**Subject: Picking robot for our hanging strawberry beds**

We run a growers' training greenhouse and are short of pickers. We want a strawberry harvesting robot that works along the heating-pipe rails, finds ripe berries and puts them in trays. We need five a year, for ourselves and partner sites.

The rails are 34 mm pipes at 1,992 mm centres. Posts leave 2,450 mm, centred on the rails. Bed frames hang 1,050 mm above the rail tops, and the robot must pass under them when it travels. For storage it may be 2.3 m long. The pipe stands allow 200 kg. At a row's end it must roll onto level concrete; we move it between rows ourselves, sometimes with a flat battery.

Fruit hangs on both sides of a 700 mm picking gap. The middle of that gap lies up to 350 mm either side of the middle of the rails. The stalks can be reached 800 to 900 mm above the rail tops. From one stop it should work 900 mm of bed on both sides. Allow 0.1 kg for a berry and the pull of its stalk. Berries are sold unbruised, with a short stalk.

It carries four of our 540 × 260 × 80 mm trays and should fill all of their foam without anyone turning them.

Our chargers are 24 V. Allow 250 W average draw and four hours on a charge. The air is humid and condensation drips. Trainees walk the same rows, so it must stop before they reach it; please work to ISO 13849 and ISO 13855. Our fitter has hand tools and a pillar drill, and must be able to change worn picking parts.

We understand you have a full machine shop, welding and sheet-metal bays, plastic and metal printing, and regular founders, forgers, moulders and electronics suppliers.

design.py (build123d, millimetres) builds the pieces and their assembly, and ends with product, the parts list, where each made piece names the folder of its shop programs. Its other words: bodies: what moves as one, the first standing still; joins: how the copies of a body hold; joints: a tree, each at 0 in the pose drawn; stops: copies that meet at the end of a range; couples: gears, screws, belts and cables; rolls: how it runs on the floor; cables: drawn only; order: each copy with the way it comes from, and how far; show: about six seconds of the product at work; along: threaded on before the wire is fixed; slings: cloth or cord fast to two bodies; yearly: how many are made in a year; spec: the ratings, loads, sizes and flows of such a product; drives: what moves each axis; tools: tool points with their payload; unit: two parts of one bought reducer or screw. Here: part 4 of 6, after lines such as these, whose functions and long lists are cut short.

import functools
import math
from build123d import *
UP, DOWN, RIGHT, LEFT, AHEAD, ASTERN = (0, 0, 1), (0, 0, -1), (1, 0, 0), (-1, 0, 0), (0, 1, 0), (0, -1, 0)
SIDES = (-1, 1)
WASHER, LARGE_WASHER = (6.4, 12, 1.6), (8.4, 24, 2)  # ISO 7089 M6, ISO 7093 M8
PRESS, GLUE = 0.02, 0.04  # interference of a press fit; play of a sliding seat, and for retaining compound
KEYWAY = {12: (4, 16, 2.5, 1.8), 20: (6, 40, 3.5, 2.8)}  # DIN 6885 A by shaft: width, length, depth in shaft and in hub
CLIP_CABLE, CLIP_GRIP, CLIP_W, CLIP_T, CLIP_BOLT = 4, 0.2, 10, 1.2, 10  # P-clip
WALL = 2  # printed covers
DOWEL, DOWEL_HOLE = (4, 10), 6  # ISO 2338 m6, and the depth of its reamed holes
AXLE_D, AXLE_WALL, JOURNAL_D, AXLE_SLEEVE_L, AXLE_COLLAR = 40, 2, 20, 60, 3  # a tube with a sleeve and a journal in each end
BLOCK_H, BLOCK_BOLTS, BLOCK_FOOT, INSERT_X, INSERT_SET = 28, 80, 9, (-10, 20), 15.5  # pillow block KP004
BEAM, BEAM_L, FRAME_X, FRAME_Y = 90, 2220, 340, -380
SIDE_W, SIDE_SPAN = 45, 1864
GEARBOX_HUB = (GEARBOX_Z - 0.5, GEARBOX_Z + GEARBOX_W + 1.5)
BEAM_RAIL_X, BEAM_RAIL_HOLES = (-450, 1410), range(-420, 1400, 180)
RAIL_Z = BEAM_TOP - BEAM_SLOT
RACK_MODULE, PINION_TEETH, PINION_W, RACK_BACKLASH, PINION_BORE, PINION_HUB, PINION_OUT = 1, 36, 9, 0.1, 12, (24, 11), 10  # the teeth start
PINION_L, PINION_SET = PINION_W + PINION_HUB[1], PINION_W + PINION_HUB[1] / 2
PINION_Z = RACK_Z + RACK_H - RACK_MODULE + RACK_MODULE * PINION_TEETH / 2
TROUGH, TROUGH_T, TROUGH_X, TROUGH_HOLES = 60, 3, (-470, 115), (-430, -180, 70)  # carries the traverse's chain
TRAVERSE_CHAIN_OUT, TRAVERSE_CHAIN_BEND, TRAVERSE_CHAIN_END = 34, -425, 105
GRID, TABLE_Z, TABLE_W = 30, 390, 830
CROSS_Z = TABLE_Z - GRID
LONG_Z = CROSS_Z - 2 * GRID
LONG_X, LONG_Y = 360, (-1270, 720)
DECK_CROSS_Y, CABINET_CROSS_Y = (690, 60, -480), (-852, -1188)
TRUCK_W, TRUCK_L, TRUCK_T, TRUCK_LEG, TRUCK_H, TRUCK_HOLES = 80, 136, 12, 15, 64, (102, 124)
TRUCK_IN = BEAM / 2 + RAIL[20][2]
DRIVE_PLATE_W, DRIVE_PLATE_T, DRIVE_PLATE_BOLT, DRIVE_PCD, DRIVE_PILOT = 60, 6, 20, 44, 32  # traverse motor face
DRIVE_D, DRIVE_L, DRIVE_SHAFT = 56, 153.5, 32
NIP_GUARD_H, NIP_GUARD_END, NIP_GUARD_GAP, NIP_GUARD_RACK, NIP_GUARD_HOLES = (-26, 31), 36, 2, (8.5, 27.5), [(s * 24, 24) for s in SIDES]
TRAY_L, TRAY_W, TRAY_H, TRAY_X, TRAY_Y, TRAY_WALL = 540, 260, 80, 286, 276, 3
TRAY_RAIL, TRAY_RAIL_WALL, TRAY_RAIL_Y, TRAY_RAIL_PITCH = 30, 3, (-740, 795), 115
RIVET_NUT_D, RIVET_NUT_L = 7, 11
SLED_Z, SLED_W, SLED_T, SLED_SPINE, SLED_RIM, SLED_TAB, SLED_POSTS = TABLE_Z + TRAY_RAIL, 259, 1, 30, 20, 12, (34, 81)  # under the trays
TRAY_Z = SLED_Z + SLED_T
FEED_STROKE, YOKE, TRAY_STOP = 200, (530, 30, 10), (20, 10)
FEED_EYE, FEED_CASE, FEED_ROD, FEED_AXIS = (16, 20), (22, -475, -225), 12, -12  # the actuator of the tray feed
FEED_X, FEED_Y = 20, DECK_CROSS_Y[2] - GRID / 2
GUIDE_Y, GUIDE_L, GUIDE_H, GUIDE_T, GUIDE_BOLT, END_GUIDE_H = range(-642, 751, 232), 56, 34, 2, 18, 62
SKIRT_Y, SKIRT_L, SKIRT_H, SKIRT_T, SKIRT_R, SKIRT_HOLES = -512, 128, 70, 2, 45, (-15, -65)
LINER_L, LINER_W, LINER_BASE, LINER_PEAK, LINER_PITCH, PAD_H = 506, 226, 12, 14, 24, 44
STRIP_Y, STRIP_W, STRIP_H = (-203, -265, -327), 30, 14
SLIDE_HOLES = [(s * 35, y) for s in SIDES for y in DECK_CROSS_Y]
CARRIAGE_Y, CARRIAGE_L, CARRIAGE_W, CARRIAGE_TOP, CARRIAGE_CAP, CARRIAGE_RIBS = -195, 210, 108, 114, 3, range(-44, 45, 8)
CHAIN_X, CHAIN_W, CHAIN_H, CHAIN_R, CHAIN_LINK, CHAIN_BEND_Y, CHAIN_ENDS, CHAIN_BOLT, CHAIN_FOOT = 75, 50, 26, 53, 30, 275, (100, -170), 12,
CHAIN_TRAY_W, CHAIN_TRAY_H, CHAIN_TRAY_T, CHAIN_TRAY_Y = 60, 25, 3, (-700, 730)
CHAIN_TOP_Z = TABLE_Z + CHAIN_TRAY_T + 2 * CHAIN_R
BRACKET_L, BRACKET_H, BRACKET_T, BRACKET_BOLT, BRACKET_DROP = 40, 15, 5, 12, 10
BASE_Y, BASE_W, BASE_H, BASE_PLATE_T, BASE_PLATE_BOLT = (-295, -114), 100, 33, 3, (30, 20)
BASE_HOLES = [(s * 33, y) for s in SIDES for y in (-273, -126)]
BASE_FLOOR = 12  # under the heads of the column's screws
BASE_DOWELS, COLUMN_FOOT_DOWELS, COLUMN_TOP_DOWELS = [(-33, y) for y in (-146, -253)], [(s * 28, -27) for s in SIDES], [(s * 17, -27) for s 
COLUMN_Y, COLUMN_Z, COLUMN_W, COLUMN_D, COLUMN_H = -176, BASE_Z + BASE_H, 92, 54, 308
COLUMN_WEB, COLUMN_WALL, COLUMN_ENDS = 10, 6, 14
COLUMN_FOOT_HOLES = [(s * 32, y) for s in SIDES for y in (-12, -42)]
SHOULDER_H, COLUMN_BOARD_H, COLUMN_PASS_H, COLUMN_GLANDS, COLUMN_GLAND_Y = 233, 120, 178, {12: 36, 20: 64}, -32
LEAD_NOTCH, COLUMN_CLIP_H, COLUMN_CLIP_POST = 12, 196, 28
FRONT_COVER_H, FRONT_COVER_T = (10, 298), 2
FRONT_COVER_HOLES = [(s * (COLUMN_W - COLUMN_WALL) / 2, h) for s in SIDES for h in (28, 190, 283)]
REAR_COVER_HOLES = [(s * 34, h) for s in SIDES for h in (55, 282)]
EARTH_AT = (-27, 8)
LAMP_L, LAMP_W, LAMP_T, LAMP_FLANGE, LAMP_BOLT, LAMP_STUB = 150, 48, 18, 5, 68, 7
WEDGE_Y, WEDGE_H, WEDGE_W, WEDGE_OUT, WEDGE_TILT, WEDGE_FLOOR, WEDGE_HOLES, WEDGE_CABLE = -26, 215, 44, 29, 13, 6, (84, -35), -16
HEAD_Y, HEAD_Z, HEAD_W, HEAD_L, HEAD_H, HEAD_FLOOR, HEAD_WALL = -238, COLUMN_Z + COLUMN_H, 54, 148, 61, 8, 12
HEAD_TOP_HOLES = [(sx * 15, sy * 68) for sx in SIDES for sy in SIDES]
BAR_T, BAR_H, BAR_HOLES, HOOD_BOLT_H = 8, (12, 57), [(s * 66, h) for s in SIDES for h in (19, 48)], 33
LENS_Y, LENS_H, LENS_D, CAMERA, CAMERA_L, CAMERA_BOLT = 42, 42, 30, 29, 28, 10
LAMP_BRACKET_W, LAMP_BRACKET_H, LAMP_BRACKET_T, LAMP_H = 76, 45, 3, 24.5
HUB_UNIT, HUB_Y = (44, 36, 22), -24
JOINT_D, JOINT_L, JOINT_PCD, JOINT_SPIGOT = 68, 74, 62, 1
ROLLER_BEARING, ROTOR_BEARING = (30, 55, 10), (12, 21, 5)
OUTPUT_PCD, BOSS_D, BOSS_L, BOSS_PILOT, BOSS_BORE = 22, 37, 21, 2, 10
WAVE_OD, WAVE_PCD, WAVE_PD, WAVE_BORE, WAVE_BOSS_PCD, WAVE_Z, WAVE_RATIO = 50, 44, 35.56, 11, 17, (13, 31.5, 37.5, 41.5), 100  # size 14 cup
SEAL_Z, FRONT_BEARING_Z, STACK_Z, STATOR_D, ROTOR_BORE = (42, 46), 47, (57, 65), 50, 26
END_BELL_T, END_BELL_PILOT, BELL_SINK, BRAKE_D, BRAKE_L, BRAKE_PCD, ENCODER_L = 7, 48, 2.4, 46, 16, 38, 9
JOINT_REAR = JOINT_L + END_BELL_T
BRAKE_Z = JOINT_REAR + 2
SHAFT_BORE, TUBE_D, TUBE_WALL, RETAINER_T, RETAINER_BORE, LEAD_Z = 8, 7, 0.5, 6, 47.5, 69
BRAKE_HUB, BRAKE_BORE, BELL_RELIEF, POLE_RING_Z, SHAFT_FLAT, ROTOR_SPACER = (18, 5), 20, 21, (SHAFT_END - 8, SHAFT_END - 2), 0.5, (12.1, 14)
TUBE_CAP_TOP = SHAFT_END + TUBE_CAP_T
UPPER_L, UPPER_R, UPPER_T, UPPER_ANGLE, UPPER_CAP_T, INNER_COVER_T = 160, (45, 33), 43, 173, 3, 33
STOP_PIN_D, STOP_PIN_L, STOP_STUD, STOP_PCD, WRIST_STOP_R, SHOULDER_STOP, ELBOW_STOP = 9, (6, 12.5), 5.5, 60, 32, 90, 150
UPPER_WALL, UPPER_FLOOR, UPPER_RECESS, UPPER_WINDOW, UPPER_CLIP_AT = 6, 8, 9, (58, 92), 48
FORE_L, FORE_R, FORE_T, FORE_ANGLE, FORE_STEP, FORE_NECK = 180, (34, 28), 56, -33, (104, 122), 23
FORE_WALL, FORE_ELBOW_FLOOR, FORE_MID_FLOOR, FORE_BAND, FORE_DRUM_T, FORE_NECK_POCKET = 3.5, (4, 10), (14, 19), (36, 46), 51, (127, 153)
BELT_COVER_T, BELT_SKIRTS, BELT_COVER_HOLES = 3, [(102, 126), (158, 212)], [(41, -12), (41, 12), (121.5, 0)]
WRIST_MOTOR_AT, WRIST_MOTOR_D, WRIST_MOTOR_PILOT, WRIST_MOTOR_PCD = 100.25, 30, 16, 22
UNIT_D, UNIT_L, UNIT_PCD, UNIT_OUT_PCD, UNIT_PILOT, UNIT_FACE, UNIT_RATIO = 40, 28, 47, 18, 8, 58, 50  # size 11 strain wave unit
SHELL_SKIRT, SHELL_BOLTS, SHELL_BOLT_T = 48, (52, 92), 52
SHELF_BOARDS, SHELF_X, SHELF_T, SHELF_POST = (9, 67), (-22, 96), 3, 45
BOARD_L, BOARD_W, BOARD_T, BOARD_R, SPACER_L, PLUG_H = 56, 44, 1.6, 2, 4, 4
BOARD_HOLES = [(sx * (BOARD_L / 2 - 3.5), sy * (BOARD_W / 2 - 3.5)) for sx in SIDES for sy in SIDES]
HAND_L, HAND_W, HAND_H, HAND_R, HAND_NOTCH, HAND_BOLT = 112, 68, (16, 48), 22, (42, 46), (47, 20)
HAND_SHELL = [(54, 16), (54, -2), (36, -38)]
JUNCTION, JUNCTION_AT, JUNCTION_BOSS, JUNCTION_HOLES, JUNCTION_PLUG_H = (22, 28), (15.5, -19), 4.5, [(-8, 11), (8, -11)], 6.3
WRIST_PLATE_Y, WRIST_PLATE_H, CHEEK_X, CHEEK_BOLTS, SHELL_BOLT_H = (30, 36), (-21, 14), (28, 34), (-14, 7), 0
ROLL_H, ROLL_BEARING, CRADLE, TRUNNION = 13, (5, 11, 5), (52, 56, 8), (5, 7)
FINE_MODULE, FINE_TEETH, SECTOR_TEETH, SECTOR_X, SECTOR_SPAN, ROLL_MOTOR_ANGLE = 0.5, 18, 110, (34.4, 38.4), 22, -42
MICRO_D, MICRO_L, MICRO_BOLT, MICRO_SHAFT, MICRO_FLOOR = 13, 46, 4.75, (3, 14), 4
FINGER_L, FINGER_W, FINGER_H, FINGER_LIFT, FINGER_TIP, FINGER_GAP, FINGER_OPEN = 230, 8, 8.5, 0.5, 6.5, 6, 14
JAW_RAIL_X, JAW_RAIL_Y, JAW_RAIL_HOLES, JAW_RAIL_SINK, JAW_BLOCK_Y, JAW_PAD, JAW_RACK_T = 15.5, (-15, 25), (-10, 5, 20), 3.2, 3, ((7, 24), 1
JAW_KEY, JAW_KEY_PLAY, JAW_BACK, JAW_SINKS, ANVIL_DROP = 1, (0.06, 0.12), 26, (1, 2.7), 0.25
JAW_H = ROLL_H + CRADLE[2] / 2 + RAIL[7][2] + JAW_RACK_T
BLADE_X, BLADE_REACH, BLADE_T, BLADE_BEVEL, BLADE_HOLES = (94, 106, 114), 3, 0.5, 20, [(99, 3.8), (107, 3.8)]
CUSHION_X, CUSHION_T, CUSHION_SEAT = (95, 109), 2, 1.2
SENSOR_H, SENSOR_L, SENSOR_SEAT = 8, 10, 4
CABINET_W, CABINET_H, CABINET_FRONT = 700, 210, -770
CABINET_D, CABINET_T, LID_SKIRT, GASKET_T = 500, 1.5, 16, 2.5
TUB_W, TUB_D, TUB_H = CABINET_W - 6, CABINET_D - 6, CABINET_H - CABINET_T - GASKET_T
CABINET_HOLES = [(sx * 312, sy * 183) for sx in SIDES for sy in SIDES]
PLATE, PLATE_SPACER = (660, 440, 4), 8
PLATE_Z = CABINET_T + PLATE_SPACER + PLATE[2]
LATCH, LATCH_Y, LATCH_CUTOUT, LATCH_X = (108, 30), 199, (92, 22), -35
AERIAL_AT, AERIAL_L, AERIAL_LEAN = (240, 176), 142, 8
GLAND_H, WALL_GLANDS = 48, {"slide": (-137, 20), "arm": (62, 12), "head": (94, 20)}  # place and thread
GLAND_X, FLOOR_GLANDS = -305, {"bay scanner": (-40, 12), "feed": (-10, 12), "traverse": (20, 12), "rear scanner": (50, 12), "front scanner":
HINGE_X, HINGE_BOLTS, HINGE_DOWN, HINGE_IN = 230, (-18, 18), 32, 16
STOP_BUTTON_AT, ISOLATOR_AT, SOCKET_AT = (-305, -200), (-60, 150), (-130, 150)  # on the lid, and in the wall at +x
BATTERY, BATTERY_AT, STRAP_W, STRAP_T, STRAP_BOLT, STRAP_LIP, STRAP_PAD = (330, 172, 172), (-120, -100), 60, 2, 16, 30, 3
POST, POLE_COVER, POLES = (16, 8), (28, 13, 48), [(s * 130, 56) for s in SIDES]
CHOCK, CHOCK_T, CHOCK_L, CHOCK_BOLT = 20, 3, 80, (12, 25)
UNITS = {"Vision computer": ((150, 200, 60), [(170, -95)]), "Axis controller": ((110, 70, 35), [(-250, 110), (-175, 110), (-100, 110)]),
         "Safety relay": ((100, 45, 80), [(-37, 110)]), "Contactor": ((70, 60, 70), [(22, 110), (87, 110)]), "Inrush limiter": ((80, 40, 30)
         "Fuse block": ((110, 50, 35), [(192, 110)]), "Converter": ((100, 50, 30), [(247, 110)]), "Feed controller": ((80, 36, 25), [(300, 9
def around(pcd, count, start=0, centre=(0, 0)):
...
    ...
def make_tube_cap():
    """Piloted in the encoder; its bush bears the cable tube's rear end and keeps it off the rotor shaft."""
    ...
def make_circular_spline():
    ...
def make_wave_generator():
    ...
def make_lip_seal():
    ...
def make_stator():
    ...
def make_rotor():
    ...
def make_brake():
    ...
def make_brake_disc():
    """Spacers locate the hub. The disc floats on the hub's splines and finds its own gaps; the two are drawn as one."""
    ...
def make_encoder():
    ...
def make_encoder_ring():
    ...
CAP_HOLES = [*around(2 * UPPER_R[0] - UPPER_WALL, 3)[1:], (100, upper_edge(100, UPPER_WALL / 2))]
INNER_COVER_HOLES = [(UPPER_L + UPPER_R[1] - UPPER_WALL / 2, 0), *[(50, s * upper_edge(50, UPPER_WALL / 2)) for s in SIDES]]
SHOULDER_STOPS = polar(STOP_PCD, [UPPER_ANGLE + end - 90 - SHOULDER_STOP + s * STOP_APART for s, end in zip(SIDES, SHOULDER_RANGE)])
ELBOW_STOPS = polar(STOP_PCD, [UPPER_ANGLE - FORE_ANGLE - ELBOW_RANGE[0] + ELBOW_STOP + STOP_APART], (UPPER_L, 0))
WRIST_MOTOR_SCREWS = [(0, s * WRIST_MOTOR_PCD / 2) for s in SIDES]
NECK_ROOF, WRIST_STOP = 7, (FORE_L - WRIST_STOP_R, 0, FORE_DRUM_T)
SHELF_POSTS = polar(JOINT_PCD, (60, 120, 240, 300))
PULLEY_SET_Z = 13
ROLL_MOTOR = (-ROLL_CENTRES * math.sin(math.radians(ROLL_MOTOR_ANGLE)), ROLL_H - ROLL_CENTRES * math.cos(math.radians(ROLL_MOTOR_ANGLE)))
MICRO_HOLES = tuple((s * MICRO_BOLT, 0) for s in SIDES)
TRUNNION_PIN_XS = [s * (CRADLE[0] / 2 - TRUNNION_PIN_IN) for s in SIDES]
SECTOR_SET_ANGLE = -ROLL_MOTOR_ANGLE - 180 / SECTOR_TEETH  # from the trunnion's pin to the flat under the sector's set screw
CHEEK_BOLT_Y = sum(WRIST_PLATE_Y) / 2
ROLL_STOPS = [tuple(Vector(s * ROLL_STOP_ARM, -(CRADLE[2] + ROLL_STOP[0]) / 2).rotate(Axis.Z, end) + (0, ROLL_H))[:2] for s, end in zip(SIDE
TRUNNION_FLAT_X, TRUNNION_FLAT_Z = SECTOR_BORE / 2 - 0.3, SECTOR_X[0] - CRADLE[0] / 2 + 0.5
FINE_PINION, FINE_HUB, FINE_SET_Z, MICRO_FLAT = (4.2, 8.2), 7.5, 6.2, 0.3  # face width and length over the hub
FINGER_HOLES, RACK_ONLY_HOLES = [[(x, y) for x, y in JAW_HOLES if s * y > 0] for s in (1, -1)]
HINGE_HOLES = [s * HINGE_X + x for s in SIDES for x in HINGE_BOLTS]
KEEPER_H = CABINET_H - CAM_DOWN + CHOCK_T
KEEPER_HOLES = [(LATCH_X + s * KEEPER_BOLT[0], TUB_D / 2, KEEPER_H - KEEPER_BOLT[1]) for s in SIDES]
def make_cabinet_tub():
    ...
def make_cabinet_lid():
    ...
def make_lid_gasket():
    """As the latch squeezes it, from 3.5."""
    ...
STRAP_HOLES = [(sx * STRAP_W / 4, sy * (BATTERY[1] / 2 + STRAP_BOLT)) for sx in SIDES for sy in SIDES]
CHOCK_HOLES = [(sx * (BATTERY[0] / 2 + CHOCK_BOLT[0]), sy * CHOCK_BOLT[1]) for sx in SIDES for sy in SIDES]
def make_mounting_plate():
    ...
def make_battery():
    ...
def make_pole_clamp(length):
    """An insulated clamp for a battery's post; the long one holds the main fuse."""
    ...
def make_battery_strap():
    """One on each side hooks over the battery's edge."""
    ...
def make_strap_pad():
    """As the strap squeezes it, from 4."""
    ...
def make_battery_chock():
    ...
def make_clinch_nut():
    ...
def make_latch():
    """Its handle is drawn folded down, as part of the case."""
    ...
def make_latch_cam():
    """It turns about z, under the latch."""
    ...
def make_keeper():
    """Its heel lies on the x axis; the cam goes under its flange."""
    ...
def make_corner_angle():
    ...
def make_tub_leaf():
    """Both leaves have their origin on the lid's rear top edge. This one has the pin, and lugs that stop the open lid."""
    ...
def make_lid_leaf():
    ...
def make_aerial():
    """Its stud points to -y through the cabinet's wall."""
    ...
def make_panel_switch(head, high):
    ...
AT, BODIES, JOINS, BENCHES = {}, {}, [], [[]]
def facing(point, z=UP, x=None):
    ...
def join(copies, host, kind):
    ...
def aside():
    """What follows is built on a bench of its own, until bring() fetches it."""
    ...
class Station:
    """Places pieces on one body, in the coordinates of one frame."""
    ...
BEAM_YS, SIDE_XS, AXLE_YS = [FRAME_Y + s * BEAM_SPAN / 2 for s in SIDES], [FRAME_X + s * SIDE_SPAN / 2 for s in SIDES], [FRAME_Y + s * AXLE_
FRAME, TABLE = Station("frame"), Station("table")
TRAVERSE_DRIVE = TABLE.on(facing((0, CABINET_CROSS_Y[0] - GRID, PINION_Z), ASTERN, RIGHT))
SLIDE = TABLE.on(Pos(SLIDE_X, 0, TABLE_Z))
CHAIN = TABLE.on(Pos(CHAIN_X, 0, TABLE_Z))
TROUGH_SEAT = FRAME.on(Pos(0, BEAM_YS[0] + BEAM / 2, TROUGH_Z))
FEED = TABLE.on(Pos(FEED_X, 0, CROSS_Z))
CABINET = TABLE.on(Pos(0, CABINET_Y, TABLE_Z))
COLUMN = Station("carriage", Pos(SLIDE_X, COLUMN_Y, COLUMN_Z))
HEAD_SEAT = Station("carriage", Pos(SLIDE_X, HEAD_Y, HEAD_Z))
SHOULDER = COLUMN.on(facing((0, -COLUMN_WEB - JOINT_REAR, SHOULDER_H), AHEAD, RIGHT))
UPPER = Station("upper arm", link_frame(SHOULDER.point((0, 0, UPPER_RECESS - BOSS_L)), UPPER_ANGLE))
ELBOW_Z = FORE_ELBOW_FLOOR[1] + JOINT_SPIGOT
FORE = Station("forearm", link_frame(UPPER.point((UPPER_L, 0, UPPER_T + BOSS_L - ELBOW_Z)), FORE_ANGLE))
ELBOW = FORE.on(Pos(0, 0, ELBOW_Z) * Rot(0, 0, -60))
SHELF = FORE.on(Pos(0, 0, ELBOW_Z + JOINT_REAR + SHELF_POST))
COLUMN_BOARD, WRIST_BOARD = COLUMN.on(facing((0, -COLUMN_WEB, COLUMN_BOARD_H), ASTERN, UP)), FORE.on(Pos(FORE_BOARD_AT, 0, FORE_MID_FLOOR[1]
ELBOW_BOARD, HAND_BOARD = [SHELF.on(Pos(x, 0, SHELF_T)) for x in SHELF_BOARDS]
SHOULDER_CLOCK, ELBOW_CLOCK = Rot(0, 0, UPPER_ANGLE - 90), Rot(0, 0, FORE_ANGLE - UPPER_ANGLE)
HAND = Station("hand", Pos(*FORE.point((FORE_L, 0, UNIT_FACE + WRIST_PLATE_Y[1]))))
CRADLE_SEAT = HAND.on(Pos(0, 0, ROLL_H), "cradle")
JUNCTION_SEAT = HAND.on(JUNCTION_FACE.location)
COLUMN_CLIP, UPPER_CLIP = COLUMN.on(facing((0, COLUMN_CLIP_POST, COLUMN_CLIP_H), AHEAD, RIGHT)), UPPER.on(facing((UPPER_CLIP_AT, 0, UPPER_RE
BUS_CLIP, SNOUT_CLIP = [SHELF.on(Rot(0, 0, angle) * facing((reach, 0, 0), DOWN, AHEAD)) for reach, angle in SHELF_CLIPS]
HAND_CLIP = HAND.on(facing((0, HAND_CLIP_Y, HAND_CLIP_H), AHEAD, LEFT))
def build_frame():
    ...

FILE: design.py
def build_table():
    crossings = lambda z: [(s * LONG_X, y, z) for s in SIDES for y in (*DECK_CROSS_Y, *CABINET_CROSS_Y)]
    hangers = lambda z: [(s * LONG_X, y + k * out, z) for s in SIDES for y, k in zip(BEAM_YS, SIDES) for out in TRUCK_HOLES]
    reach, trough = LONG_Y[1] - LONG_Y[0], TROUGH_SEAT.on(Pos(0, TRAVERSE_CHAIN_OUT, 0))
    chain_end = lambda z: [(-LONG_X, trough.point()[1] + s * CHAIN_BOLT, z) for s in SIDES]
    # The trucks go on their carriages first. The table is set down on them, and slides in its slots to suit.
    TABLE.put("Truck", [Pos(s * LONG_X, y, LONG_Z) * Rot(0, 0, 90 - 90 * k) for s in SIDES for y, k in zip(BEAM_YS, SIDES)])
    for s, y in zip(SIDES, BEAM_YS):
        TABLE.screws("Cap", 5, 20, [(k * LONG_X + x, y + s * (TRUCK_IN + TRUCK_LEG), RAIL_Z + z) for k in SIDES for x, z in block_holes(20)], (0, s, 0))
    aside()
    TABLE.put("Long member", [Pos(-LONG_X, 0, LONG_Z + GRID)])
    TABLE.put("Cross member", [Pos(0, y, CROSS_Z + GRID / 2) for y in (*DECK_CROSS_Y, *CABINET_CROSS_Y)])
    TABLE.put("Long member", [Pos(LONG_X, 0, LONG_Z + GRID)], DOWN)
    TABLE.slot_nuts(GRID, 6, crossings(CROSS_Z), UP, AHEAD, reach)
    TABLE.put("Washer M6", [Pos(*p) for p in crossings(TABLE_Z)], travel=10)
    TABLE.screws("Cap", 6, 40, crossings(TABLE_Z + WASHER[2]))
    TABLE.slot_nuts(GRID, 4, chain_end(LONG_Z), DOWN, ASTERN, 500)
    for k in SIDES:
        TABLE.slot_nuts(GRID, 6, [p for p in hangers(LONG_Z) if k * (p[1] - FRAME_Y) > 0], DOWN, (0, k, 0), 500)
    FEED.slot_nuts(GRID, 6, [(0, FEED_Y, 0)], DOWN, RIGHT, TABLE_W)
    CHAIN.slot_nuts(GRID, 4, [(0, y, 0) for y in CHAIN_TRAY_HOLES], UP, RIGHT, TABLE_W)
    CABINET.slot_nuts(GRID, 6, level(CABINET_HOLES, 0), UP, RIGHT, TABLE_W)
    for k, x in enumerate(RAIL_PLACES):
        side, rail = k % 3 - 1, TABLE.on(Pos(x, 0, TABLE_Z))
        aside()
        tube, = rail.put("Side rail" if side else "Middle rail")
        join(rail.put("Rivet nut", [Pos(0, y, 0) for y in DECK_CROSS_Y], DOWN, 20), tube, "crimp")  # drawn without the bulge that setting raises
        for y, way in zip(TRAY_RAIL_Y, (ASTERN, AHEAD)):
            join(rail.put("Tube plug", [facing((0, y, TRAY_RAIL / 2), way, RIGHT)], way, 20), tube, "press")  # drawn without its ribs
        rail.bring(f"tray rail {k + 1}")
        rail.screws("Cap", 5, 40, [(0, y, -GRID) for y in DECK_CROSS_Y], DOWN)
        if side:
            out = (math.copysign(1, x) * side, 0, 0)
            flank = rail.on(facing((out[0] * TRAY_RAIL / 2, 0, TRAY_RAIL / 2), out, (0, out[0], 0)))
            flank.put("Tray guide", [Pos(out[0] * y, 0, 0) for y in GUIDE_Y[1:-1]], travel=20)
            flank.put("End guide", [Pos(out[0] * y, 0, 0) for y in (GUIDE_Y[0], GUIDE_Y[-1])], travel=20)
            flank.screws("Button", 3, 6, [(out[0] * y + s * GUIDE_BOLT, 0, GUIDE_T) for y in GUIDE_Y for s in SIDES])
        if x >= TRAY_X:
            rail.put("Rail skirt", [Pos(0, SKIRT_Y, 0)], DOWN, 20)
            rail.screws("Button", 3, 6, [(0, SKIRT_Y + y, -SKIRT_T) for y in SKIRT_HOLES], DOWN)

    drive, bolts = TRAVERSE_DRIVE, [(s * DRIVE_PLATE_BOLT, TABLE_Z - PINION_Z - GRID / 2) for s in SIDES]
    turning = drive.on(Rot(0, 0, -90), "traverse pinion")
    drive.slot_nuts(GRID, 6, level(bolts, 0), UP, RIGHT, TABLE_W)
    aside()
    drive.put("Drive plate")
    drive.unit([("Traverse motor",), ("Traverse shaft", [Rot(0, 0, -90)], turning.body), ("Traverse key", [Rot(0, 0, -90) * Pos(0, 0, PINION_OUT + PINION_L / 2)], turning.body)], DOWN)
    drive.screws("Button", 5, 12, level(DRIVE_HOLES, DRIVE_PLATE_T))
    turning.put("Traverse pinion", [Pos(0, 0, PINION_OUT)])
    width, _, depth, _ = KEYWAY[PINION_BORE]
    turning.screws("Set", 3, 4, [(PINION_BORE / 2 - depth + width + 4, 0, PINION_OUT + PINION_SET)], RIGHT)
    drive.put("Pinion guard")
    drive.screws("Tapping", 3.5, 13, level(NIP_GUARD_HOLES, 0), DOWN)
    drive.bring("traverse drive", ASTERN)
    drive.screws("Cap", 6, 14, level(bolts, DRIVE_PLATE_T))
    trough.put("Traverse chain", [Pos(TRAVERSE_CHAIN_BEND, 0, TROUGH_T + CHAIN_H / 2 + CHAIN_R) * Rot(0, 0, 90)], DOWN)
    TABLE.screws("Button", 4, 10, chain_end(LONG_Z - CHAIN_FOOT[1]), DOWN)
    TABLE.bring("table", travel=200)
    TABLE.screws("Cap", 6, 20, hangers(LONG_Z - TRUCK_T), DOWN)
    TROUGH_SEAT.screws("Button", 4, 6, level(TROUGH_CHAIN_HOLES, TROUGH_T + CHAIN_FOOT[1]))


def build_feed():
    rider, eyes = Station("tray feed"), [(0, FEED_Y, -FEED_EYE[1] - WASHER[2]), (0, 0, -FEED_EYE[1] - WASHER[2])]
    FEED.unit([("Feed actuator",), ("Feed rod", [Location()], rider.body)], DOWN, 40)
    rider.put("Feed yoke", [Pos(0, 0, CROSS_Z)], ASTERN, 40)
    for eye, body in zip(eyes, ("table", rider.body)):
        FEED.put("Washer M6", [Pos(*eye)], DOWN, 10, body)
        FEED.on(body=body).screws("Cap", 6, 30, [eye], DOWN)
    rider.put("Sled post", [Pos(*p) for p in level(YOKE_HOLES, CROSS_Z + YOKE[2])])
    rider.put("Tray sled", [Pos(s * TRAY_X, 0, SLED_Z) * Rot(0, 0, 90 - 90 * s) for s in SIDES])
    rider.put("Tray stop", [Pos(*p) for p in level(YOKE_HOLES, TRAY_Z)], travel=20)
    rider.screws("Cap", 6, 70, level(YOKE_HOLES, TRAY_Z + TRAY_STOP[1]))


def build_slide():
    rider, heads = SLIDE.on(body="carriage"), level(SLIDE_HOLES, -GRID - WASHER[2])
    SLIDE.unit([("Slide body",), ("Slide strip",), ("Slider", [Location()], rider.body)])
    SLIDE.put("Washer M6", [Pos(*p) for p in heads], DOWN, 10)
    SLIDE.screws("Cap", 6, 45, heads, DOWN)

    CHAIN.put("Chain tray")
    CHAIN.screws("Flat", 4, 10, [(0, y, CHAIN_TRAY_T) for y in CHAIN_TRAY_HOLES])
    bracket = rider.on(Pos(CARRIAGE_W / 2, BRACKET_Y, CHAIN_TOP_Z - TABLE_Z))
    bracket.put("Chain bracket")
    bracket.screws("Cap", 4, 12, [(BRACKET_T, s * BRACKET_BOLT, -BRACKET_DROP) for s in SIDES], RIGHT)
    CHAIN.put("Cable chain", [Pos(0, CHAIN_BEND_Y, CHAIN_TRAY_T + CHAIN_H / 2 + CHAIN_R)])
    CHAIN.screws("Button", 4, 6, [(s * CHAIN_BOLT, CHAIN_ENDS[0] + CHAIN_FOOT[0], CHAIN_TRAY_T + CHAIN_FOOT[1]) for s in SIDES])
    CHAIN.on(body="carriage").screws("Button", 4, 8, [(s * CHAIN_BOLT, BRACKET_Y, CHAIN_TOP_Z - TABLE_Z + CHAIN_FOOT[1]) for s in SIDES])


def build_joint(name, joint, clock):
    """A joint module, up to its output bearing; the station's body carries the housing."""
    rotor, out = joint.on(body=name + " rotor"), joint.on(clock, "upper arm")
    aside()
    housing, = joint.put("Joint housing")
    join(joint.put("Stator"), housing, "glue")
    # Both bearings are pressed on the bare shaft by their inner rings. The rotor then slides in on a mandrel, with no force through the balls.
    aside()
    shaft, = rotor.put("Rotor shaft")
    join(rotor.put("Rotor"), shaft, "glue")
    front = joint.bearing("Rotor bearing", Pos(0, 0, FRONT_BEARING_Z), rotor.body, DOWN)
    rear = joint.bearing("Rotor bearing", Pos(0, 0, REAR_BEARING_Z), rotor.body)
    join([front[1], rear[1]], shaft, "press")
    joint.bring(name + " rotor")
    join(front[:1], housing, "glue")
    aside()
    bell, = joint.put("End bell")
    join(joint.put("Wave spring", [Pos(0, 0, REAR_BEARING_Z + ROTOR_BEARING[2])], DOWN, 20), bell, "press")
    joint.bring(name + " end bell")
    joint.screws("Cap", 2, 10, level(BELL_SCREWS, JOINT_REAR - BELL_SINK))
    stack = [*rotor.put("Brake spacer", [Pos(0, 0, REAR_BEARING_Z + ROTOR_BEARING[2])])]
    stack += joint.unit([("Brake",), ("Brake disc", [Location()], rotor.body)])[1:]
    stack += rotor.put("Encoder spacer", [Pos(0, 0, BRAKE_Z + BRAKE_HUB[1])])
    stack += joint.unit([("Encoder",), ("Encoder ring", [Location()], rotor.body)])[1:]
    aside()
    cap, = joint.put("Tube cap")
    join(joint.put("Tube bush", [Pos(0, 0, TUBE_CAP_TOP)], travel=20), cap, "press")
    joint.bring(name + " tube cap")
    joint.screws("Cap", 3, 35, level(BRAKE_SCREWS, TUBE_CAP_TOP))
    join(joint.put("Lip seal", way=DOWN), housing, "press")
    join(stack + rotor.put("Wave generator", way=DOWN), shaft, "glue")
    joint.put("Circular spline", way=DOWN)
    joint.screws("Cap", 3, 12, level(around(WAVE_PCD, 6), WAVE_Z[1]), DOWN)
    aside()
    hub, = out.put("Output hub")
    join(out.put("Cable tube"), hub, "glue")
    out.put("Flexspline")
    out.screws("Cap", 4, 10, level(around(WAVE_BOSS_PCD, 6, 30), WAVE_Z[0] + 3))
    joint.bearing("Roller bearing", Location(), out.body, DOWN)
    joint.bring(name + " output", DOWN)


def fit_board(seat, name="Driver board"):
    """A board on four spacers; the station's origin lies on the wall, under the board's middle."""
    seat.put("Board spacer", [Pos(x, y, 0) for x, y in BOARD_HOLES], travel=60)
    seat.put(name, [Pos(0, 0, SPACER_L)], travel=60)
    seat.screws("Cap", 2.5, 10, level(BOARD_HOLES, SPACER_L + BOARD_T))


def fit_lamp(seat, kind, m, length):
    seat.unit([("Lamp body",), ("Lamp window",)], travel=40)
    seat.screws(kind, m, length, [(s * LAMP_BOLT, 0, LAMP_FLANGE) for s in SIDES])


def fit_unit(seat, name, size, places):
    seat.put(name, [Pos(x, y, 0) for x, y in places], travel=220)
    seat.screws("Cap", 4, 8, level([p for at in places for p in ears(size, at)], 3))


def fit_clip(seat, kind, m, length):
    seat.put("Cable clip", travel=20)
    seat.screws(kind, m, length, [(CLIP_BOLT, 0, 2 * CLIP_T)])


def fit_pinion(seat, way):
    seat.put("Fine pinion", way=way, travel=30)
    seat.screws("Set", 2, 3, [(MICRO_SHAFT[0] / 2 - MICRO_FLAT + 3, 0, FINE_SET_Z)], RIGHT)


def build_column():
    base, half = COLUMN.on(Pos(0, 0, -BASE_H)), COLUMN_W / 2
    aside()
    column, = COLUMN.put("Column")
    COLUMN.dowels(column, level(COLUMN_FOOT_DOWELS, 0), DOWN)
    COLUMN.dowels(column, level(COLUMN_TOP_DOWELS, COLUMN_H))
    base.dowels(*base.put("Base block", way=DOWN), BASE_DOWEL_HOLES, DOWN)
    base.screws("Cap", 5, 20, level(COLUMN_FOOT_HOLES, BASE_H - BASE_FLOOR), DOWN)
    plate = base.on(facing((0, BASE_Y[0] - COLUMN_Y, 0), ASTERN, RIGHT))
    plate.put("Base plate")
    plate.screws("Button", 5, 12, [(s * BASE_PLATE_BOLT[0], BASE_PLATE_BOLT[1], BASE_PLATE_T) for s in SIDES])
    for m, h in COLUMN_GLANDS.items():
        COLUMN.put(f"Gland M{m}", [facing((half, COLUMN_GLAND_Y, h), RIGHT, UP)], RIGHT, 30)
    COLUMN.screws("Button", 4, 8, [(-half, *EARTH_AT)], LEFT)
    fit_board(COLUMN_BOARD)
    COLUMN.bring("column")
    base.screws("Cap", 6, 45, [(x, y - COLUMN_Y, BASE_H) for x, y in BASE_HOLES])

    build_joint("shoulder", SHOULDER, SHOULDER_CLOCK)
    SHOULDER.put("Bearing retainer", way=DOWN)
    SHOULDER.screws("Cap", 3, 12, level(around(JOINT_PCD, 6), -JOINT_SPIGOT - RETAINER_T), DOWN)
    SHOULDER.put("Long stop pin", [facing(p, DOWN) for p in level(polar(STOP_PCD, [SHOULDER_STOP]), -JOINT_SPIGOT - RETAINER_T)], DOWN, 20)
    SHOULDER.bring("shoulder", DOWN)
    SHOULDER.screws("Cap", 3, 25, level(around(JOINT_PCD, 6), JOINT_REAR + COLUMN_WEB))
    front = COLUMN.on(facing((0, -COLUMN_D, 0), ASTERN, RIGHT))
    front.put("Front cover")
    front.put("Neck cover")
    front.screws("Button", 2.5, 8, level(FRONT_COVER_HOLES, FRONT_COVER_T))
    for s in SIDES:
        wedge = COLUMN.on(Pos(s * half, WEDGE_Y, WEDGE_H) * Rot(0, 0, 90 - 90 * s))
        wedge.put("Lamp wedge", way=RIGHT)
        wedge.screws("Cap", 4, 12, [(WEDGE_FLOOR, 0, z) for z in WEDGE_HOLES], RIGHT)
        fit_lamp(wedge.on(WEDGE_FACE.location), "Tapping", 2.9, 13)

    frame, = HEAD_SEAT.put("Head frame")
    HEAD_SEAT.screws("Cap", 5, 16, level(HEAD_FOOT_HOLES, HEAD_FLOOR))
    fit_unit(HEAD_SEAT.on(Pos(0, 0, HEAD_FLOOR)), "Camera hub", HUB_UNIT, [(0, HUB_Y)])
    for s, name in zip(SIDES, ("near", "far")):
        bar = HEAD_SEAT.on(facing((s * HEAD_W / 2, 0, 0), (s, 0, 0), (0, s, 0)))
        HEAD_SEAT.dowels(frame, HEAD_SIDE_DOWELS[s], (s, 0, 0))
        aside()
        bar.put("Camera bar")
        bar.put("Camera", [Pos(k * LENS_Y, LENS_H, BAR_T) for k in SIDES])
        bar.screws("Cap", 3, 12, [(k * LENS_Y + x, LENS_H + y, 0) for k in SIDES for x, y in CAMERA_HOLES], DOWN)
        bar.bring(name + " cameras")
        bar.screws("Cap", 4, 16, level(BAR_HOLES, BAR_T))
        bar.put("Camera hood")
        for k in SIDES:
            bar.screws("Button", 3, 8, [(k * HEAD_L / 2, HOOD_BOLT_H, BAR_T / 2)], (k, 0, 0))
    top = HEAD_SEAT.on(Pos(0, 0, HEAD_H))
    bracket, = top.put("Lamp bracket")
    join(top.put("Grommet", travel=20), bracket, "snap")
    top.screws("Cap", 4, 10, level(HEAD_TOP_HOLES, LAMP_BRACKET_T))
    for s in SIDES:
        fit_lamp(top.on(facing((s * LAMP_BRACKET_W / 2, 0, LAMP_H), (s, 0, 0), AHEAD)), "Cap", 3, 12)


def build_arm():
    belt, floor = FORE_MID_FLOOR
    motor, drum = FORE.on(Pos(WRIST_MOTOR_AT, 0, 0)), FORE.on(Pos(FORE_L, 0, 0))
    face = facing((0, 0, floor), DOWN, RIGHT)
    SHOULDER.put("Joint boss", [SHOULDER_CLOCK], DOWN, body="upper arm")
    aside()
    FORE.put("Forearm")
    FORE.put("Stop pin", [Pos(*WRIST_STOP)], travel=20)
    fit_board(WRIST_BOARD)
    aside()
    motor.unit([("Wrist motor", [face]), ("Wrist motor shaft", [face], "wrist rotor")])
    motor.put("Motor pulley", way=DOWN, body="wrist rotor")
    motor.on(body="wrist rotor").screws("Set", 3, 4, [(5.7, 0, PULLEY_SET_Z)], RIGHT)
    motor.bring("wrist motor")
    motor.screws("Cap", 3, 10, level(WRIST_MOTOR_SCREWS, belt), DOWN)
    aside()
    drum.unit([("Wrist reducer",), ("Wrist input", [facing((0, 0, FORE_DRUM_T - UNIT_L), DOWN, RIGHT)], "wrist input"), ("Wrist output", [Rot(0, 0, FORE_ANGLE - 90)], "hand")])
    drum.put("Reducer pulley", way=DOWN, body="wrist input")
    drum.on(body="wrist input").screws("Set", 3, 4, [(6.5, 0, PULLEY_SET_Z)], RIGHT)
    drum.bring("wrist reducer")
    drum.screws("Button", 3, 10, level(around(UNIT_PCD, 4, 45), FORE_DRUM_T + 4))
    BENCHES[-1].append({"put": FORE.place("Wrist belt"), "in_place": "wound"})  # a closed belt, slipped over the flanges with the motor slid toward the wrist

    build_joint("elbow", ELBOW, ELBOW_CLOCK)
    FORE.screws("Cap", 3, 16, level(around(JOINT_PCD, 2), ELBOW_Z + JOINT_REAR))
    SHELF.put("Shelf post", [Pos(*p) for p in level(SHELF_POSTS, -SHELF_POST)], travel=60)
    aside()
    SHELF.put("Board shelf")
    for seat in (BUS_CLIP, SNOUT_CLIP):
        fit_clip(seat, "Button", 4, 6)
    SHELF.bring("shelf")
    SHELF.screws("Cap", 3, 60, level(SHELF_POSTS, SHELF_T))
    ELBOW.bring("elbow")
    FORE.screws("Cap", 3, 12, level(around(JOINT_PCD, 6), FORE_ELBOW_FLOOR[0]), DOWN)
    FORE.put("Long stop pin", [facing(p, DOWN) for p in level(polar(STOP_PCD, [ELBOW_STOP]), FORE_ELBOW_FLOOR[0])], DOWN, 20)
    fit_board(ELBOW_BOARD)
    fit_board(HAND_BOARD, "Hand board")
    FORE.put("Belt cover", way=DOWN)
    FORE.screws("Button", 2.5, 8, level(BELT_COVER_HOLES, -BELT_COVER_T), DOWN)

    ELBOW.put("Joint boss", [ELBOW_CLOCK], DOWN, body="upper arm")
    aside()
    arm, = UPPER.put("Upper arm")
    for at, way in (((0, 0, UPPER_RECESS + UPPER_FLOOR), UP), ((UPPER_L, 0, UPPER_T - UPPER_FLOOR), DOWN)):
        join(UPPER.put("Tube bush", [facing(at, way)], way, 50), arm, "press")
    UPPER.put("Stop pin", [facing(p, DOWN) for p in level(SHOULDER_STOPS, UPPER_RECESS)], DOWN, 20)
    UPPER.put("Stop pin", [Pos(*p) for p in level(ELBOW_STOPS, UPPER_T)], travel=20)
    UPPER.bring("upper arm", DOWN)
    UPPER.screws("Cap", 4, 40, level(around(OUTPUT_PCD, 6, 0, (UPPER_L, 0)), UPPER_T - UPPER_FLOOR), DOWN)
    UPPER.put("Inner cover", way=DOWN)
    UPPER.screws("Cap", 3, 40, level(INNER_COVER_HOLES, -INNER_COVER_T), DOWN)
    UPPER.bring("arm")
    UPPER.screws("Cap", 4, 40, level(around(OUTPUT_PCD, 6), UPPER_RECESS + UPPER_FLOOR))
    fit_clip(UPPER_CLIP, "Cap", 4, 10)
    UPPER.put("Arm cap", [Pos(0, 0, UPPER_T)], LEFT, 200)
    UPPER.screws("Button", 2.5, 8, level(CAP_HOLES, UPPER_T + UPPER_CAP_T))
    COLUMN_CLIP.put("Clip post", [Pos(CLIP_BOLT, 0, -COLUMN_CLIP_POST)], travel=40)
    fit_clip(COLUMN_CLIP, "Cap", 4, 40)
    COLUMN.put("Rear cover", way=AHEAD)
    COLUMN.screws("Cap", 3, 10, upright(REAR_COVER_HOLES, 4), AHEAD)


def build_hand():
    cradle, t = CRADLE_SEAT, CRADLE[2]
    toward = Vector(0, ROLL_MOTOR[0], ROLL_MOTOR[1] - ROLL_H).normalized()
    HAND.put("Wrist plate", way=ASTERN)
    HAND.screws("Flat", 3, 12, upright(around(UNIT_OUT_PCD, 6), WRIST_PLATE_Y[0]), ASTERN)
    aside()
    base, = cradle.put("Cradle")
    pins = [cradle.put("Trunnion", [facing((s * CRADLE[0] / 2, 0, 0), (s, 0, 0), Vector(UP).rotate(Axis.X, s * SECTOR_SET_ANGLE))], (s, 0, 0), 30)[0] for s in SIDES]
    join(pins, base, "press")
    for x, pin in zip(TRUNNION_PIN_XS, pins):
        join(cradle.put("Trunnion pin", [facing((x, 0, -t / 2), UP, AHEAD)], travel=20), pin, "press")  # drawn as the hole closes it
    cradle.unit([("Micro motor", [Rot(0, 0, 90)]), ("Micro shaft", [Location()], "finger pinion")], DOWN)
    cradle.screws("Cap", 1.6, 6, [(0, y, t / 2) for y, _ in MICRO_HOLES])
    fit_pinion(cradle.on(facing((0, 0, JAW_H - ROLL_H), DOWN, RIGHT), "finger pinion"), DOWN)
    for turn, body in ((0, "finger"), (180, "counter finger")):
        track = cradle.on(Rot(0, 0, turn) * facing((JAW_RAIL_X, 0, t / 2), UP, AHEAD))
        track.unit([("Finger rail",), ("Finger block", [Pos(FINGER_GAP / 2 + JAW_BLOCK_Y, 0, 0)], body)])
        track.screws("Cap", 3, 8, [(y, 0, JAW_RAIL_SINK - t) for y in JAW_RAIL_HOLES], DOWN)
        jaw = cradle.on(Rot(0, 0, turn) * Pos(0, FINGER_GAP / 2, JAW_H - ROLL_H), body)
        jaw.put("Finger rack")
        jaw.screws("Cap", 2, 4, level(RACK_ONLY_HOLES, -JAW_KEY - JAW_SINKS[0]))
    for turn, body in ((0, "finger"), (180, "counter finger")):
        jaw = cradle.on(Rot(0, 0, turn) * Pos(0, FINGER_GAP / 2, JAW_H - ROLL_H), body)
        aside()
        finger, = jaw.put("Finger")
        join(jaw.put("Cushion", [facing((s * sum(CUSHION_X) / 2, CUSHION_SEAT, (FINGER_H + FINGER_LIFT) / 2), ASTERN, RIGHT) for s in SIDES], ASTERN, 20), finger, "glue")
        jaw.put("Blade", [Pos(0, 0, FINGER_H)])
        jaw.screws("Cap", 2, 6, level(BLADE_HOLES, FINGER_H + BLADE_T))
        jaw.bring(body)
        jaw.screws("Cap", 2, 12, level(FINGER_HOLES, FINGER_H - JAW_SINKS[1]))
    for s, name, pin in zip(SIDES, ("Idler cheek", "Motor cheek"), pins):
        out = (s, 0, 0)
        aside()
        cheek, = HAND.put(name)
        outer, inner = HAND.bearing("Roll bearing", facing((s * CHEEK_X[0], 0, ROLL_H), out), "cradle", (-s, 0, 0), 30)
        join([outer], cheek, "glue")
        join([inner], pin, "glue")
        if s > 0:
            face = facing((CHEEK_X[0], *ROLL_MOTOR), RIGHT, AHEAD)
            HAND.unit([("Micro motor", [face]), ("Micro shaft", [facing((CHEEK_X[0], *ROLL_MOTOR), RIGHT, toward)], "roll pinion")], LEFT)
            HAND.screws("Cap", 1.6, 6, [(CHEEK_X[0] + MICRO_FLOOR, ROLL_MOTOR[0] + y, ROLL_MOTOR[1]) for y, _ in MICRO_HOLES], RIGHT)
            fit_pinion(HAND.on(facing((SECTOR_X[0] - 0.2, *ROLL_MOTOR), RIGHT, toward), "roll pinion"), UP)
        else:
            join(HAND.put("Roll stop", [facing((1 - CHEEK_X[1], *p), RIGHT) for p in ROLL_STOPS], RIGHT, 20), cheek, "press")
        HAND.bring(name.lower(), out)
    sector = cradle.on(facing((SECTOR_X[0], 0, 0), RIGHT, toward.rotate(Axis.X, -180 / SECTOR_TEETH)))
    join(sector.put("Roll sector", travel=30), pins[1], "press")
    sector.screws("Set", 2, 3, [(-TRUNNION_FLAT_X - 3, 0, (SECTOR_X[1] - SECTOR_X[0]) / 2)], LEFT)
    HAND.bring("hand")
    for s in SIDES:
        HAND.screws("Cap", 3, 12, [(s * CHEEK_X[1], CHEEK_BOLT_Y, z) for z in CHEEK_BOLTS], (s, 0, 0))
    aside()
    shell, = HAND.put("Hand shell")
    JUNCTION_SEAT.put("Junction board", way=AHEAD, travel=70)
    JUNCTION_SEAT.screws("Tapping", 2.2, 6.5, level(JUNCTION_HOLES, BOARD_T))
    for s in SIDES:
        HAND.put("Fruit sensor", [facing((s * HAND_SHELL[0][0], 0, SENSOR_H), (s, 0, 0))], (s, 0, 0), 20)
        HAND.put("Sensor nut", [facing((s * (HAND_SHELL[0][0] - SENSOR_SEAT), 0, SENSOR_H), (-s, 0, 0), AHEAD)], (-s, 0, 0), 20)
    join(HAND.put("Hand grommet", [facing((0, -HAND_W / 2, 0), AHEAD)], ASTERN, 20), shell, "snap")
    fit_clip(HAND_CLIP, "Tapping", 3.5, 9.5)
    HAND.bring("hand shell")
    BENCHES[-1][-1] = {"put": ["@hand shell"], "path": [[0, 0, -16], [0, -120, 0]]}
    HAND.screws("Button", 2.5, 8, [(s * sum(CHEEK_X) / 2, -HAND_W / 2, SHELL_BOLT_H) for s in SIDES], ASTERN)
    HAND.put("Hand cover")
    for s in SIDES:
        HAND.screws("Tapping", 2.2, 6.5, [(k * HAND_BOLT[0], s * HAND_W / 2, HAND_BOLT[1]) for k in SIDES], (0, s, 0))


def close_forearm():
    FORE.put("Forearm cover")
    for s in SIDES:
        FORE.screws("Button", 3, 6, [(x, s * (FORE_R[0] + 0.3 + WALL), SHELL_BOLT_T) for x in SHELL_BOLTS], (0, s, 0))

def build_cabinet():
    plate, lid = CABINET.on(Pos(0, 0, PLATE_Z)), CABINET.on(Pos(0, 0, CABINET_H), "lid")
    glands = [*[(Vector(x, TUB_D / 2, GLAND_H), Vector(AHEAD), m) for x, m in WALL_GLANDS.values()], *[(Vector(GLAND_X, y, 0), Vector(DOWN), m) for y, m in FLOOR_GLANDS.values()]]
    aside()
    tub, = CABINET.put("Cabinet tub")
    join(CABINET.put("Clinch nut", [facing((x, CABINET_T - TUB_D / 2, CABINET_H - HINGE_DOWN), AHEAD) for x in HINGE_HOLES], AHEAD, 10), tub, "press")
    for turn, sx, sy in ((0, -1, -1), (90, 1, -1), (180, 1, 1), (270, -1, 1)):  # bonded with polyurethane sealant, they close the tub's corners
        join(CABINET.put("Corner angle", [Pos(sx * (TUB_W / 2 - CABINET_T), sy * (TUB_D / 2 - CABINET_T), 0) * Rot(0, 0, turn)], (-sx, -sy, 0), 40), tub, "glue")
    CABINET.put("Keeper", [Pos(LATCH_X, TUB_D / 2 - CABINET_T, KEEPER_H)], ASTERN, 30)
    CABINET.screws("Button", 3, 6, KEEPER_HOLES, AHEAD)
    for at, out, m in glands:
        CABINET.put(f"Gland M{m}", [facing(at, out, RIGHT)], out, 30)
        CABINET.put(f"Gland nut M{m}", [facing(at - out * CABINET_T, -out, RIGHT)], -out, 30)
    CABINET.put("Aerial", [Pos(AERIAL_AT[0], TUB_D / 2, AERIAL_AT[1])], AHEAD, 30)
    CABINET.put("Gland nut M12", [facing(p, ASTERN, UP) for p in upright([AERIAL_AT], TUB_D / 2 - CABINET_T)], ASTERN, 30)
    CABINET.bring("cabinet", travel=250)
    CABINET.put("Plate spacer", [Pos(x, y, CABINET_T) for x, y in CABINET_HOLES], travel=220)
    CABINET.put("Mounting plate", [Pos(0, 0, PLATE_Z - PLATE[2])], travel=220)
    plate.screws("Cap", 6, 20, level(CABINET_HOLES, 0))
    for name, (size, places) in UNITS.items():
        fit_unit(plate, name, size, places)
    battery = plate.on(Pos(*BATTERY_AT, 0))
    battery.put("Battery", travel=220)
    for k, side in enumerate(battery.on(Rot(0, 0, turn)) for turn in (0, 180)):
        aside()
        strap, = side.put("Battery strap")
        join(side.put("Strap pad", way=DOWN, travel=20), strap, "glue")
        side.bring(f"padded strap {k + 1}", travel=220)
    battery.put("Battery chock", [Rot(0, 0, turn) * Pos(BATTERY[0] / 2, 0, 0) for turn in (0, 180)], travel=220)
    battery.screws("Cap", 4, 8, [*level(STRAP_HOLES, STRAP_T), *level(CHOCK_HOLES, CHOCK_T)])
    for name, at in zip(("Pole clamp", "Fuse clamp"), POLES):
        join(battery.put(name, [Pos(*at, BATTERY[2])], travel=40), "Battery-1", "clamp")
    for name, at in (("Isolator", ISOLATOR_AT), ("Charge socket", SOCKET_AT)):
        CABINET.put(name, [facing((TUB_W / 2, *at), RIGHT)], RIGHT, 60)
        CABINET.put("Switch nut", [facing((TUB_W / 2 - CABINET_T, *at), LEFT)], LEFT, 60)
    aside()
    sheet, = lid.put("Cabinet lid")
    join(lid.put("Clinch nut", [facing((x, HINGE_IN - CABINET_D / 2, -CABINET_T), DOWN) for x in HINGE_HOLES], DOWN, 20), sheet, "press")
    join(lid.put("Lid gasket", [Pos(0, 0, -CABINET_T - GASKET_T)], DOWN, 30), sheet, "glue")
    lid.put("Stop button", [Pos(*STOP_BUTTON_AT, 0)], travel=60)
    lid.put("Switch nut", [facing((*STOP_BUTTON_AT, -CABINET_T), DOWN)], DOWN, 60)
    lid.bring("lid", travel=200)
    lid.put("Latch cam", [Pos(LATCH_X, LATCH_Y, 0)], travel=60, body="latch cam")  # cam and latch go in as one, and the cam is turned afterwards
    BENCHES[-1][-1]["turn"] = {"at": lid.point((LATCH_X, LATCH_Y, 0)), "axis": list(UP), "angle": -90}
    join(lid.put("Latch", [Pos(0, LATCH_Y, 0)], travel=40), sheet, "snap")
    for s in SIDES:
        spot = [Pos(s * HINGE_X, -CABINET_D / 2, 0)]
        lid.unit([("Tub leaf", spot, "table"), ("Lid leaf", spot)], ASTERN, 40)
    lid.screws("Button", 3, 6, [(x, HINGE_IN - CABINET_D / 2, 2) for x in HINGE_HOLES])
    CABINET.screws("Button", 3, 6, [(x, -CABINET_D / 2, CABINET_H - HINGE_DOWN) for x in HINGE_HOLES], ASTERN)


def lay_trays():
    for sx, sled in zip(SIDES, ("Tray sled-1", "Tray sled-2")):
        for sy in SIDES:
            seat, bare = Station("tray feed", Pos(sx * TRAY_X, sy * TRAY_Y, TRAY_Z)), sx < 0 and sy < 0
            under, = seat.put("Tray", travel=100)
            join([under], sled, "rests")
            for name, z in [("Liner", 0)] if bare else [("Liner pad", 0), ("Liner", PAD_H)]:
                layer, = seat.put(name, [Pos(0, 0, TRAY_WALL + z)], travel=100)
                join([layer], under, "rests")
                under = layer
            if bare:
                join(seat.put("Foam strip", [Pos(0, y + TRAY_Y, TRAY_WALL + LINER_BASE + LINER_PEAK) for y in STRIP_Y], travel=100), under, "rests")


for build in (build_frame, build_table, build_feed, build_slide, build_cabinet, build_column, build_arm, build_hand, close_forearm, lay_trays):
    build()

if __name__ == "__main__":
    assembly = Compound(children=[
        *[at * make_side_beam() for at in AT["Side beam"]],  # Side beam
        *[at * make_cross_beam() for at in AT["Cross beam"]],  # Cross beam
        *[at * make_gusset() for at in AT["Gusset"]],  # Gusset
        *[at * make_corner_cleat() for at in AT["Corner cleat"]],  # Corner cleat
        *[at * make_pillow_housing() for at in AT["Pillow housing"]],  # Pillow housing
        *[at * make_pillow_insert() for at in AT["Pillow insert"]],  # Pillow insert
        *[at * make_gearbox_plate() for at in AT["Gearbox plate"]],  # Gearbox plate
        *[at * make_travel_motor() for at in AT["Travel motor"]],  # Travel motor
        *[at * make_travel_output() for at in AT["Travel output"]],  # Travel output
        *[at * make_axle() for at in AT["Axle"]],  # Axle
        *[at * make_axle_sleeve() for at in AT["Axle sleeve"]],  # Axle sleeve
        *[at * make_drive_journal() for at in AT["Drive journal"]],  # Drive journal
        *[at * make_journal() for at in AT["Journal"]],  # Journal
        *[at * make_key(JOURNAL_D) for at in AT["Axle key"]],  # Axle key
        *[at * make_sleeve(20.2, 28, GEARBOX_HUB[0] + SIDE_W / 2 - INSERT_X[1]) for at in AT["Axle spacer"]],  # Axle spacer
        *[at * make_torque_bush() for at in AT["Torque bush"]],  # Torque bush
        *[at * make_sleeve(*LARGE_WASHER) for at in AT["Washer M8"]],  # Washer M8
        *[at * make_wheel() for at in AT["Wheel"]],  # Wheel
        *[at * make_spring_pin(6, 40) for at in AT["Cross pin"]],  # Cross pin
        *[at * make_rail(20, BEAM_RAIL_X, BEAM_RAIL_HOLES) for at in AT["Beam rail"]],  # Beam rail
        *[at * make_rail_block(20) for at in AT["Beam block"]],  # Beam block
        *[at * make_rack_angle() for at in AT["Rack angle"]],  # Rack angle
        *[at * make_traverse_rack() for at in AT["Traverse rack"]],  # Traverse rack
        *[at * make_chain_trough() for at in AT["Chain trough"]],  # Chain trough
        *[at * make_scanner_plate() for at in AT["Scanner plate"]],  # Scanner plate
        *[at * make_scanner() for at in AT["Scanner"]],  # Scanner
        *[at * make_wheel_guard() for at in AT["Wheel guard"]],  # Wheel guard
        *[at * make_end_stop() for at in AT["End stop"]],  # End stop
        *[at * make_buffer(20) for at in AT["Short buffer"]],  # Short buffer
        *[at * make_long_member() for at in AT["Long member"]],  # Long member
        *[at * make_cross_member() for at in AT["Cross member"]],  # Cross member
        *[at * make_sleeve(*WASHER) for at in AT["Washer M6"]],  # Washer M6
        *[at * make_truck() for at in AT["Truck"]],  # Truck
        *[at * make_traverse_chain() for at in AT["Traverse chain"]],  # Traverse chain
        *[at * make_side_rail() for at in AT["Side rail"]],  # Side rail
        *[at * make_sleeve(5, RIVET_NUT_D + PRESS, RIVET_NUT_L) for at in AT["Rivet nut"]],  # Rivet nut
        *[at * make_tube_plug() for at in AT["Tube plug"]],  # Tube plug
        *[at * make_tray_guide() for at in AT["Tray guide"]],  # Tray guide
        *[at * make_end_guide() for at in AT["End guide"]],  # End guide
        *[at * make_rail_skirt() for at in AT["Rail skirt"]],  # Rail skirt
        *[at * make_middle_rail() for at in AT["Middle rail"]],  # Middle rail
        *[at * make_drive_plate() for at in AT["Drive plate"]],  # Drive plate
        *[at * make_round_motor(DRIVE_D, DRIVE_L, DRIVE_PILOT, PINION_BORE, 5, DRIVE_HOLES) for at in AT["Traverse motor"]],  # Traverse motor
        *[at * make_traverse_shaft() for at in AT["Traverse shaft"]],  # Traverse shaft
        *[at * make_key(PINION_BORE) for at in AT["Traverse key"]],  # Traverse key
        *[at * make_traverse_pinion() for at in AT["Traverse pinion"]],  # Traverse pinion
        *[at * make_pinion_guard() for at in AT["Pinion guard"]],  # Pinion guard
        *[at * make_feed_actuator() for at in AT["Feed actuator"]],  # Feed actuator
        *[at * make_feed_rod() for at in AT["Feed rod"]],  # Feed rod
        *[at * make_feed_yoke() for at in AT["Feed yoke"]],  # Feed yoke
        *[at * make_sleeve(6.4, 14, SLED_Z - CROSS_Z - YOKE[2]) for at in AT["Sled post"]],  # Sled post
        *[at * make_tray_sled() for at in AT["Tray sled"]],  # Tray sled
        *[at * make_sleeve(6.4, *TRAY_STOP) for at in AT["Tray stop"]],  # Tray stop
        *[at * make_slide_body() for at in AT["Slide body"]],  # Slide body
        *[at * make_slide_strip() for at in AT["Slide strip"]],  # Slide strip
        *[at * make_slider() for at in AT["Slider"]],  # Slider
        *[at * make_chain_tray() for at in AT["Chain tray"]],  # Chain tray
        *[at * make_chain_bracket() for at in AT["Chain bracket"]],  # Chain bracket
        *[at * make_cable_chain() for at in AT["Cable chain"]],  # Cable chain
        *[at * make_cabinet_tub() for at in AT["Cabinet tub"]],  # Cabinet tub
        *[at * make_clinch_nut() for at in AT["Clinch nut"]],  # Clinch nut
        *[at * make_corner_angle() for at in AT["Corner angle"]],  # Corner angle
        *[at * make_keeper() for at in AT["Keeper"]],  # Keeper
        *[at * make_gland(12) for at in AT["Gland M12"]],  # Gland M12
        *[at * make_gland(20) for at in AT["Gland M20"]],  # Gland M20
        *[at * make_nut(12, 18, 6) for at in AT["Gland nut M12"]],  # Gland nut M12
        *[at * make_nut(20, 26, 6) for at in AT["Gland nut M20"]],  # Gland nut M20
        *[at * make_aerial() for at in AT["Aerial"]],  # Aerial
        *[at * make_sleeve(6.4, 14, PLATE_SPACER) for at in AT["Plate spacer"]],  # Plate spacer
        *[at * make_mounting_plate() for at in AT["Mounting plate"]],  # Mounting plate
        *[at * make_unit(*UNITS["Vision computer"][0]) for at in AT["Vision computer"]],  # Vision computer
        *[at * make_unit(*UNITS["Axis controller"][0]) for at in AT["Axis controller"]],  # Axis controller
        *[at * make_unit(*UNITS["Safety relay"][0]) for at in AT["Safety relay"]],  # Safety relay
        *[at * make_unit(*UNITS["Contactor"][0]) for at in AT["Contactor"]],  # Contactor
        *[at * make_unit(*UNITS["Inrush limiter"][0]) for at in AT["Inrush limiter"]],  # Inrush limiter
        *[at * make_unit(*UNITS["Stop receiver"][0]) for at in AT["Stop receiver"]],  # Stop receiver
        *[at * make_unit(*UNITS["Fuse block"][0]) for at in AT["Fuse block"]],  # Fuse block
        *[at * make_unit(*UNITS["Converter"][0]) for at in AT["Converter"]],  # Converter
        *[at * make_unit(*UNITS["Feed controller"][0]) for at in AT["Feed controller"]],  # Feed controller
        *[at * make_battery() for at in AT["Battery"]],  # Battery
        *[at * make_battery_strap() for at in AT["Battery strap"]],  # Battery strap
        *[at * make_strap_pad() for at in AT["Strap pad"]],  # Strap pad
        *[at * make_battery_chock() for at in AT["Battery chock"]],  # Battery chock
        *[at * make_pole_clamp(POLE_COVER[0]) for at in AT["Pole clamp"]],  # Pole clamp
        *[at * make_pole_clamp(POLE_COVER[2]) for at in AT["Fuse clamp"]],  # Fuse clamp
        *[at * make_cabinet_lid() for at in AT["Cabinet lid"]],  # Cabinet lid
        *[at * make_lid_gasket() for at in AT["Lid gasket"]],  # Lid gasket
        *[at * make_panel_switch(40, 32) for at in AT["Stop button"]],  # Stop button
        *[at * make_nut(22, 27, 5) for at in AT["Switch nut"]],  # Switch nut
        *[at * make_panel_switch(26, 28) for at in AT["Isolator"]],  # Isolator
        *[at * make_panel_switch(28, 22) for at in AT["Charge socket"]],  # Charge socket
        *[at * make_latch_cam() for at in AT["Latch cam"]],  # Latch cam
        *[at * make_latch() for at in AT["Latch"]],  # Latch
        *[at * make_tub_leaf() for at in AT["Tub leaf"]],  # Tub leaf
        *[at * make_lid_leaf() for at in AT["Lid leaf"]],  # Lid leaf
        *[at * make_column() for at in AT["Column"]],  # Column
        *[at * make_dowel(*DOWEL) for at in AT["Dowel"]],  # Dowel
        *[at * make_base_block() for at in AT["Base block"]],  # Base block
        *[at * make_base_plate() for at in AT["Base plate"]],  # Base plate
        *[at * make_sleeve(2.7, 5, SPACER_L) for at in AT["Board spacer"]],  # Board spacer
        *[at * make_driver_board() for at in AT["Driver board"]],  # Driver board
        *[at * make_hand_board() for at in AT["Hand board"]],  # Hand board
        *[at * make_joint_housing() for at in AT["Joint housing"]],  # Joint housing
        *[at * make_lip_seal() for at in AT["Lip seal"]],  # Lip seal
        *[at * make_outer_ring(*ROTOR_BEARING) for at in AT["Rotor bearing outer ring"]],  # Rotor bearing outer ring
        *[at * make_inner_ring(*ROTOR_BEARING) for at in AT["Rotor bearing inner ring"]],  # Rotor bearing inner ring
        *[at * make_stator() for at in AT["Stator"]],  # Stator
        *[at * make_rotor_shaft() for at in AT["Rotor shaft"]],  # Rotor shaft
        *[at * make_rotor() for at in AT["Rotor"]],  # Rotor
        *[at * make_wave_spring() for at in AT["Wave spring"]],  # Wave spring
        *[at * make_end_bell() for at in AT["End bell"]],  # End bell
        *[at * make_brake() for at in AT["Brake"]],  # Brake
        *[at * make_brake_disc() for at in AT["Brake disc"]],  # Brake disc
        *[at * make_sleeve(*ROTOR_SPACER, BRAKE_Z - REAR_BEARING_Z - ROTOR_BEARING[2]) for at in AT["Brake spacer"]],  # Brake spacer
        *[at * make_sleeve(*ROTOR_SPACER, POLE_RING_Z[0] - BRAKE_Z - BRAKE_HUB[1]) for at in AT["Encoder spacer"]],  # Encoder spacer
        *[at * make_encoder() for at in AT["Encoder"]],  # Encoder
        *[at * make_encoder_ring() for at in AT["Encoder ring"]],  # Encoder ring
        *[at * make_tube_cap() for at in AT["Tube cap"]],  # Tube cap
        *[at * make_tube_bush() for at in AT["Tube bush"]],  # Tube bush
        *[at * make_cable_clip() for at in AT["Cable clip"]],  # Cable clip
        *[at * make_sleeve(4.3, 8, COLUMN_CLIP_POST) for at in AT["Clip post"]],  # Clip post
        *[at * make_wave_generator() for at in AT["Wave generator"]],  # Wave generator
        *[at * make_circular_spline() for at in AT["Circular spline"]],  # Circular spline
        *[at * make_output_hub() for at in AT["Output hub"]],  # Output hub
        *[at * make_cable_tube() for at in AT["Cable tube"]],  # Cable tube
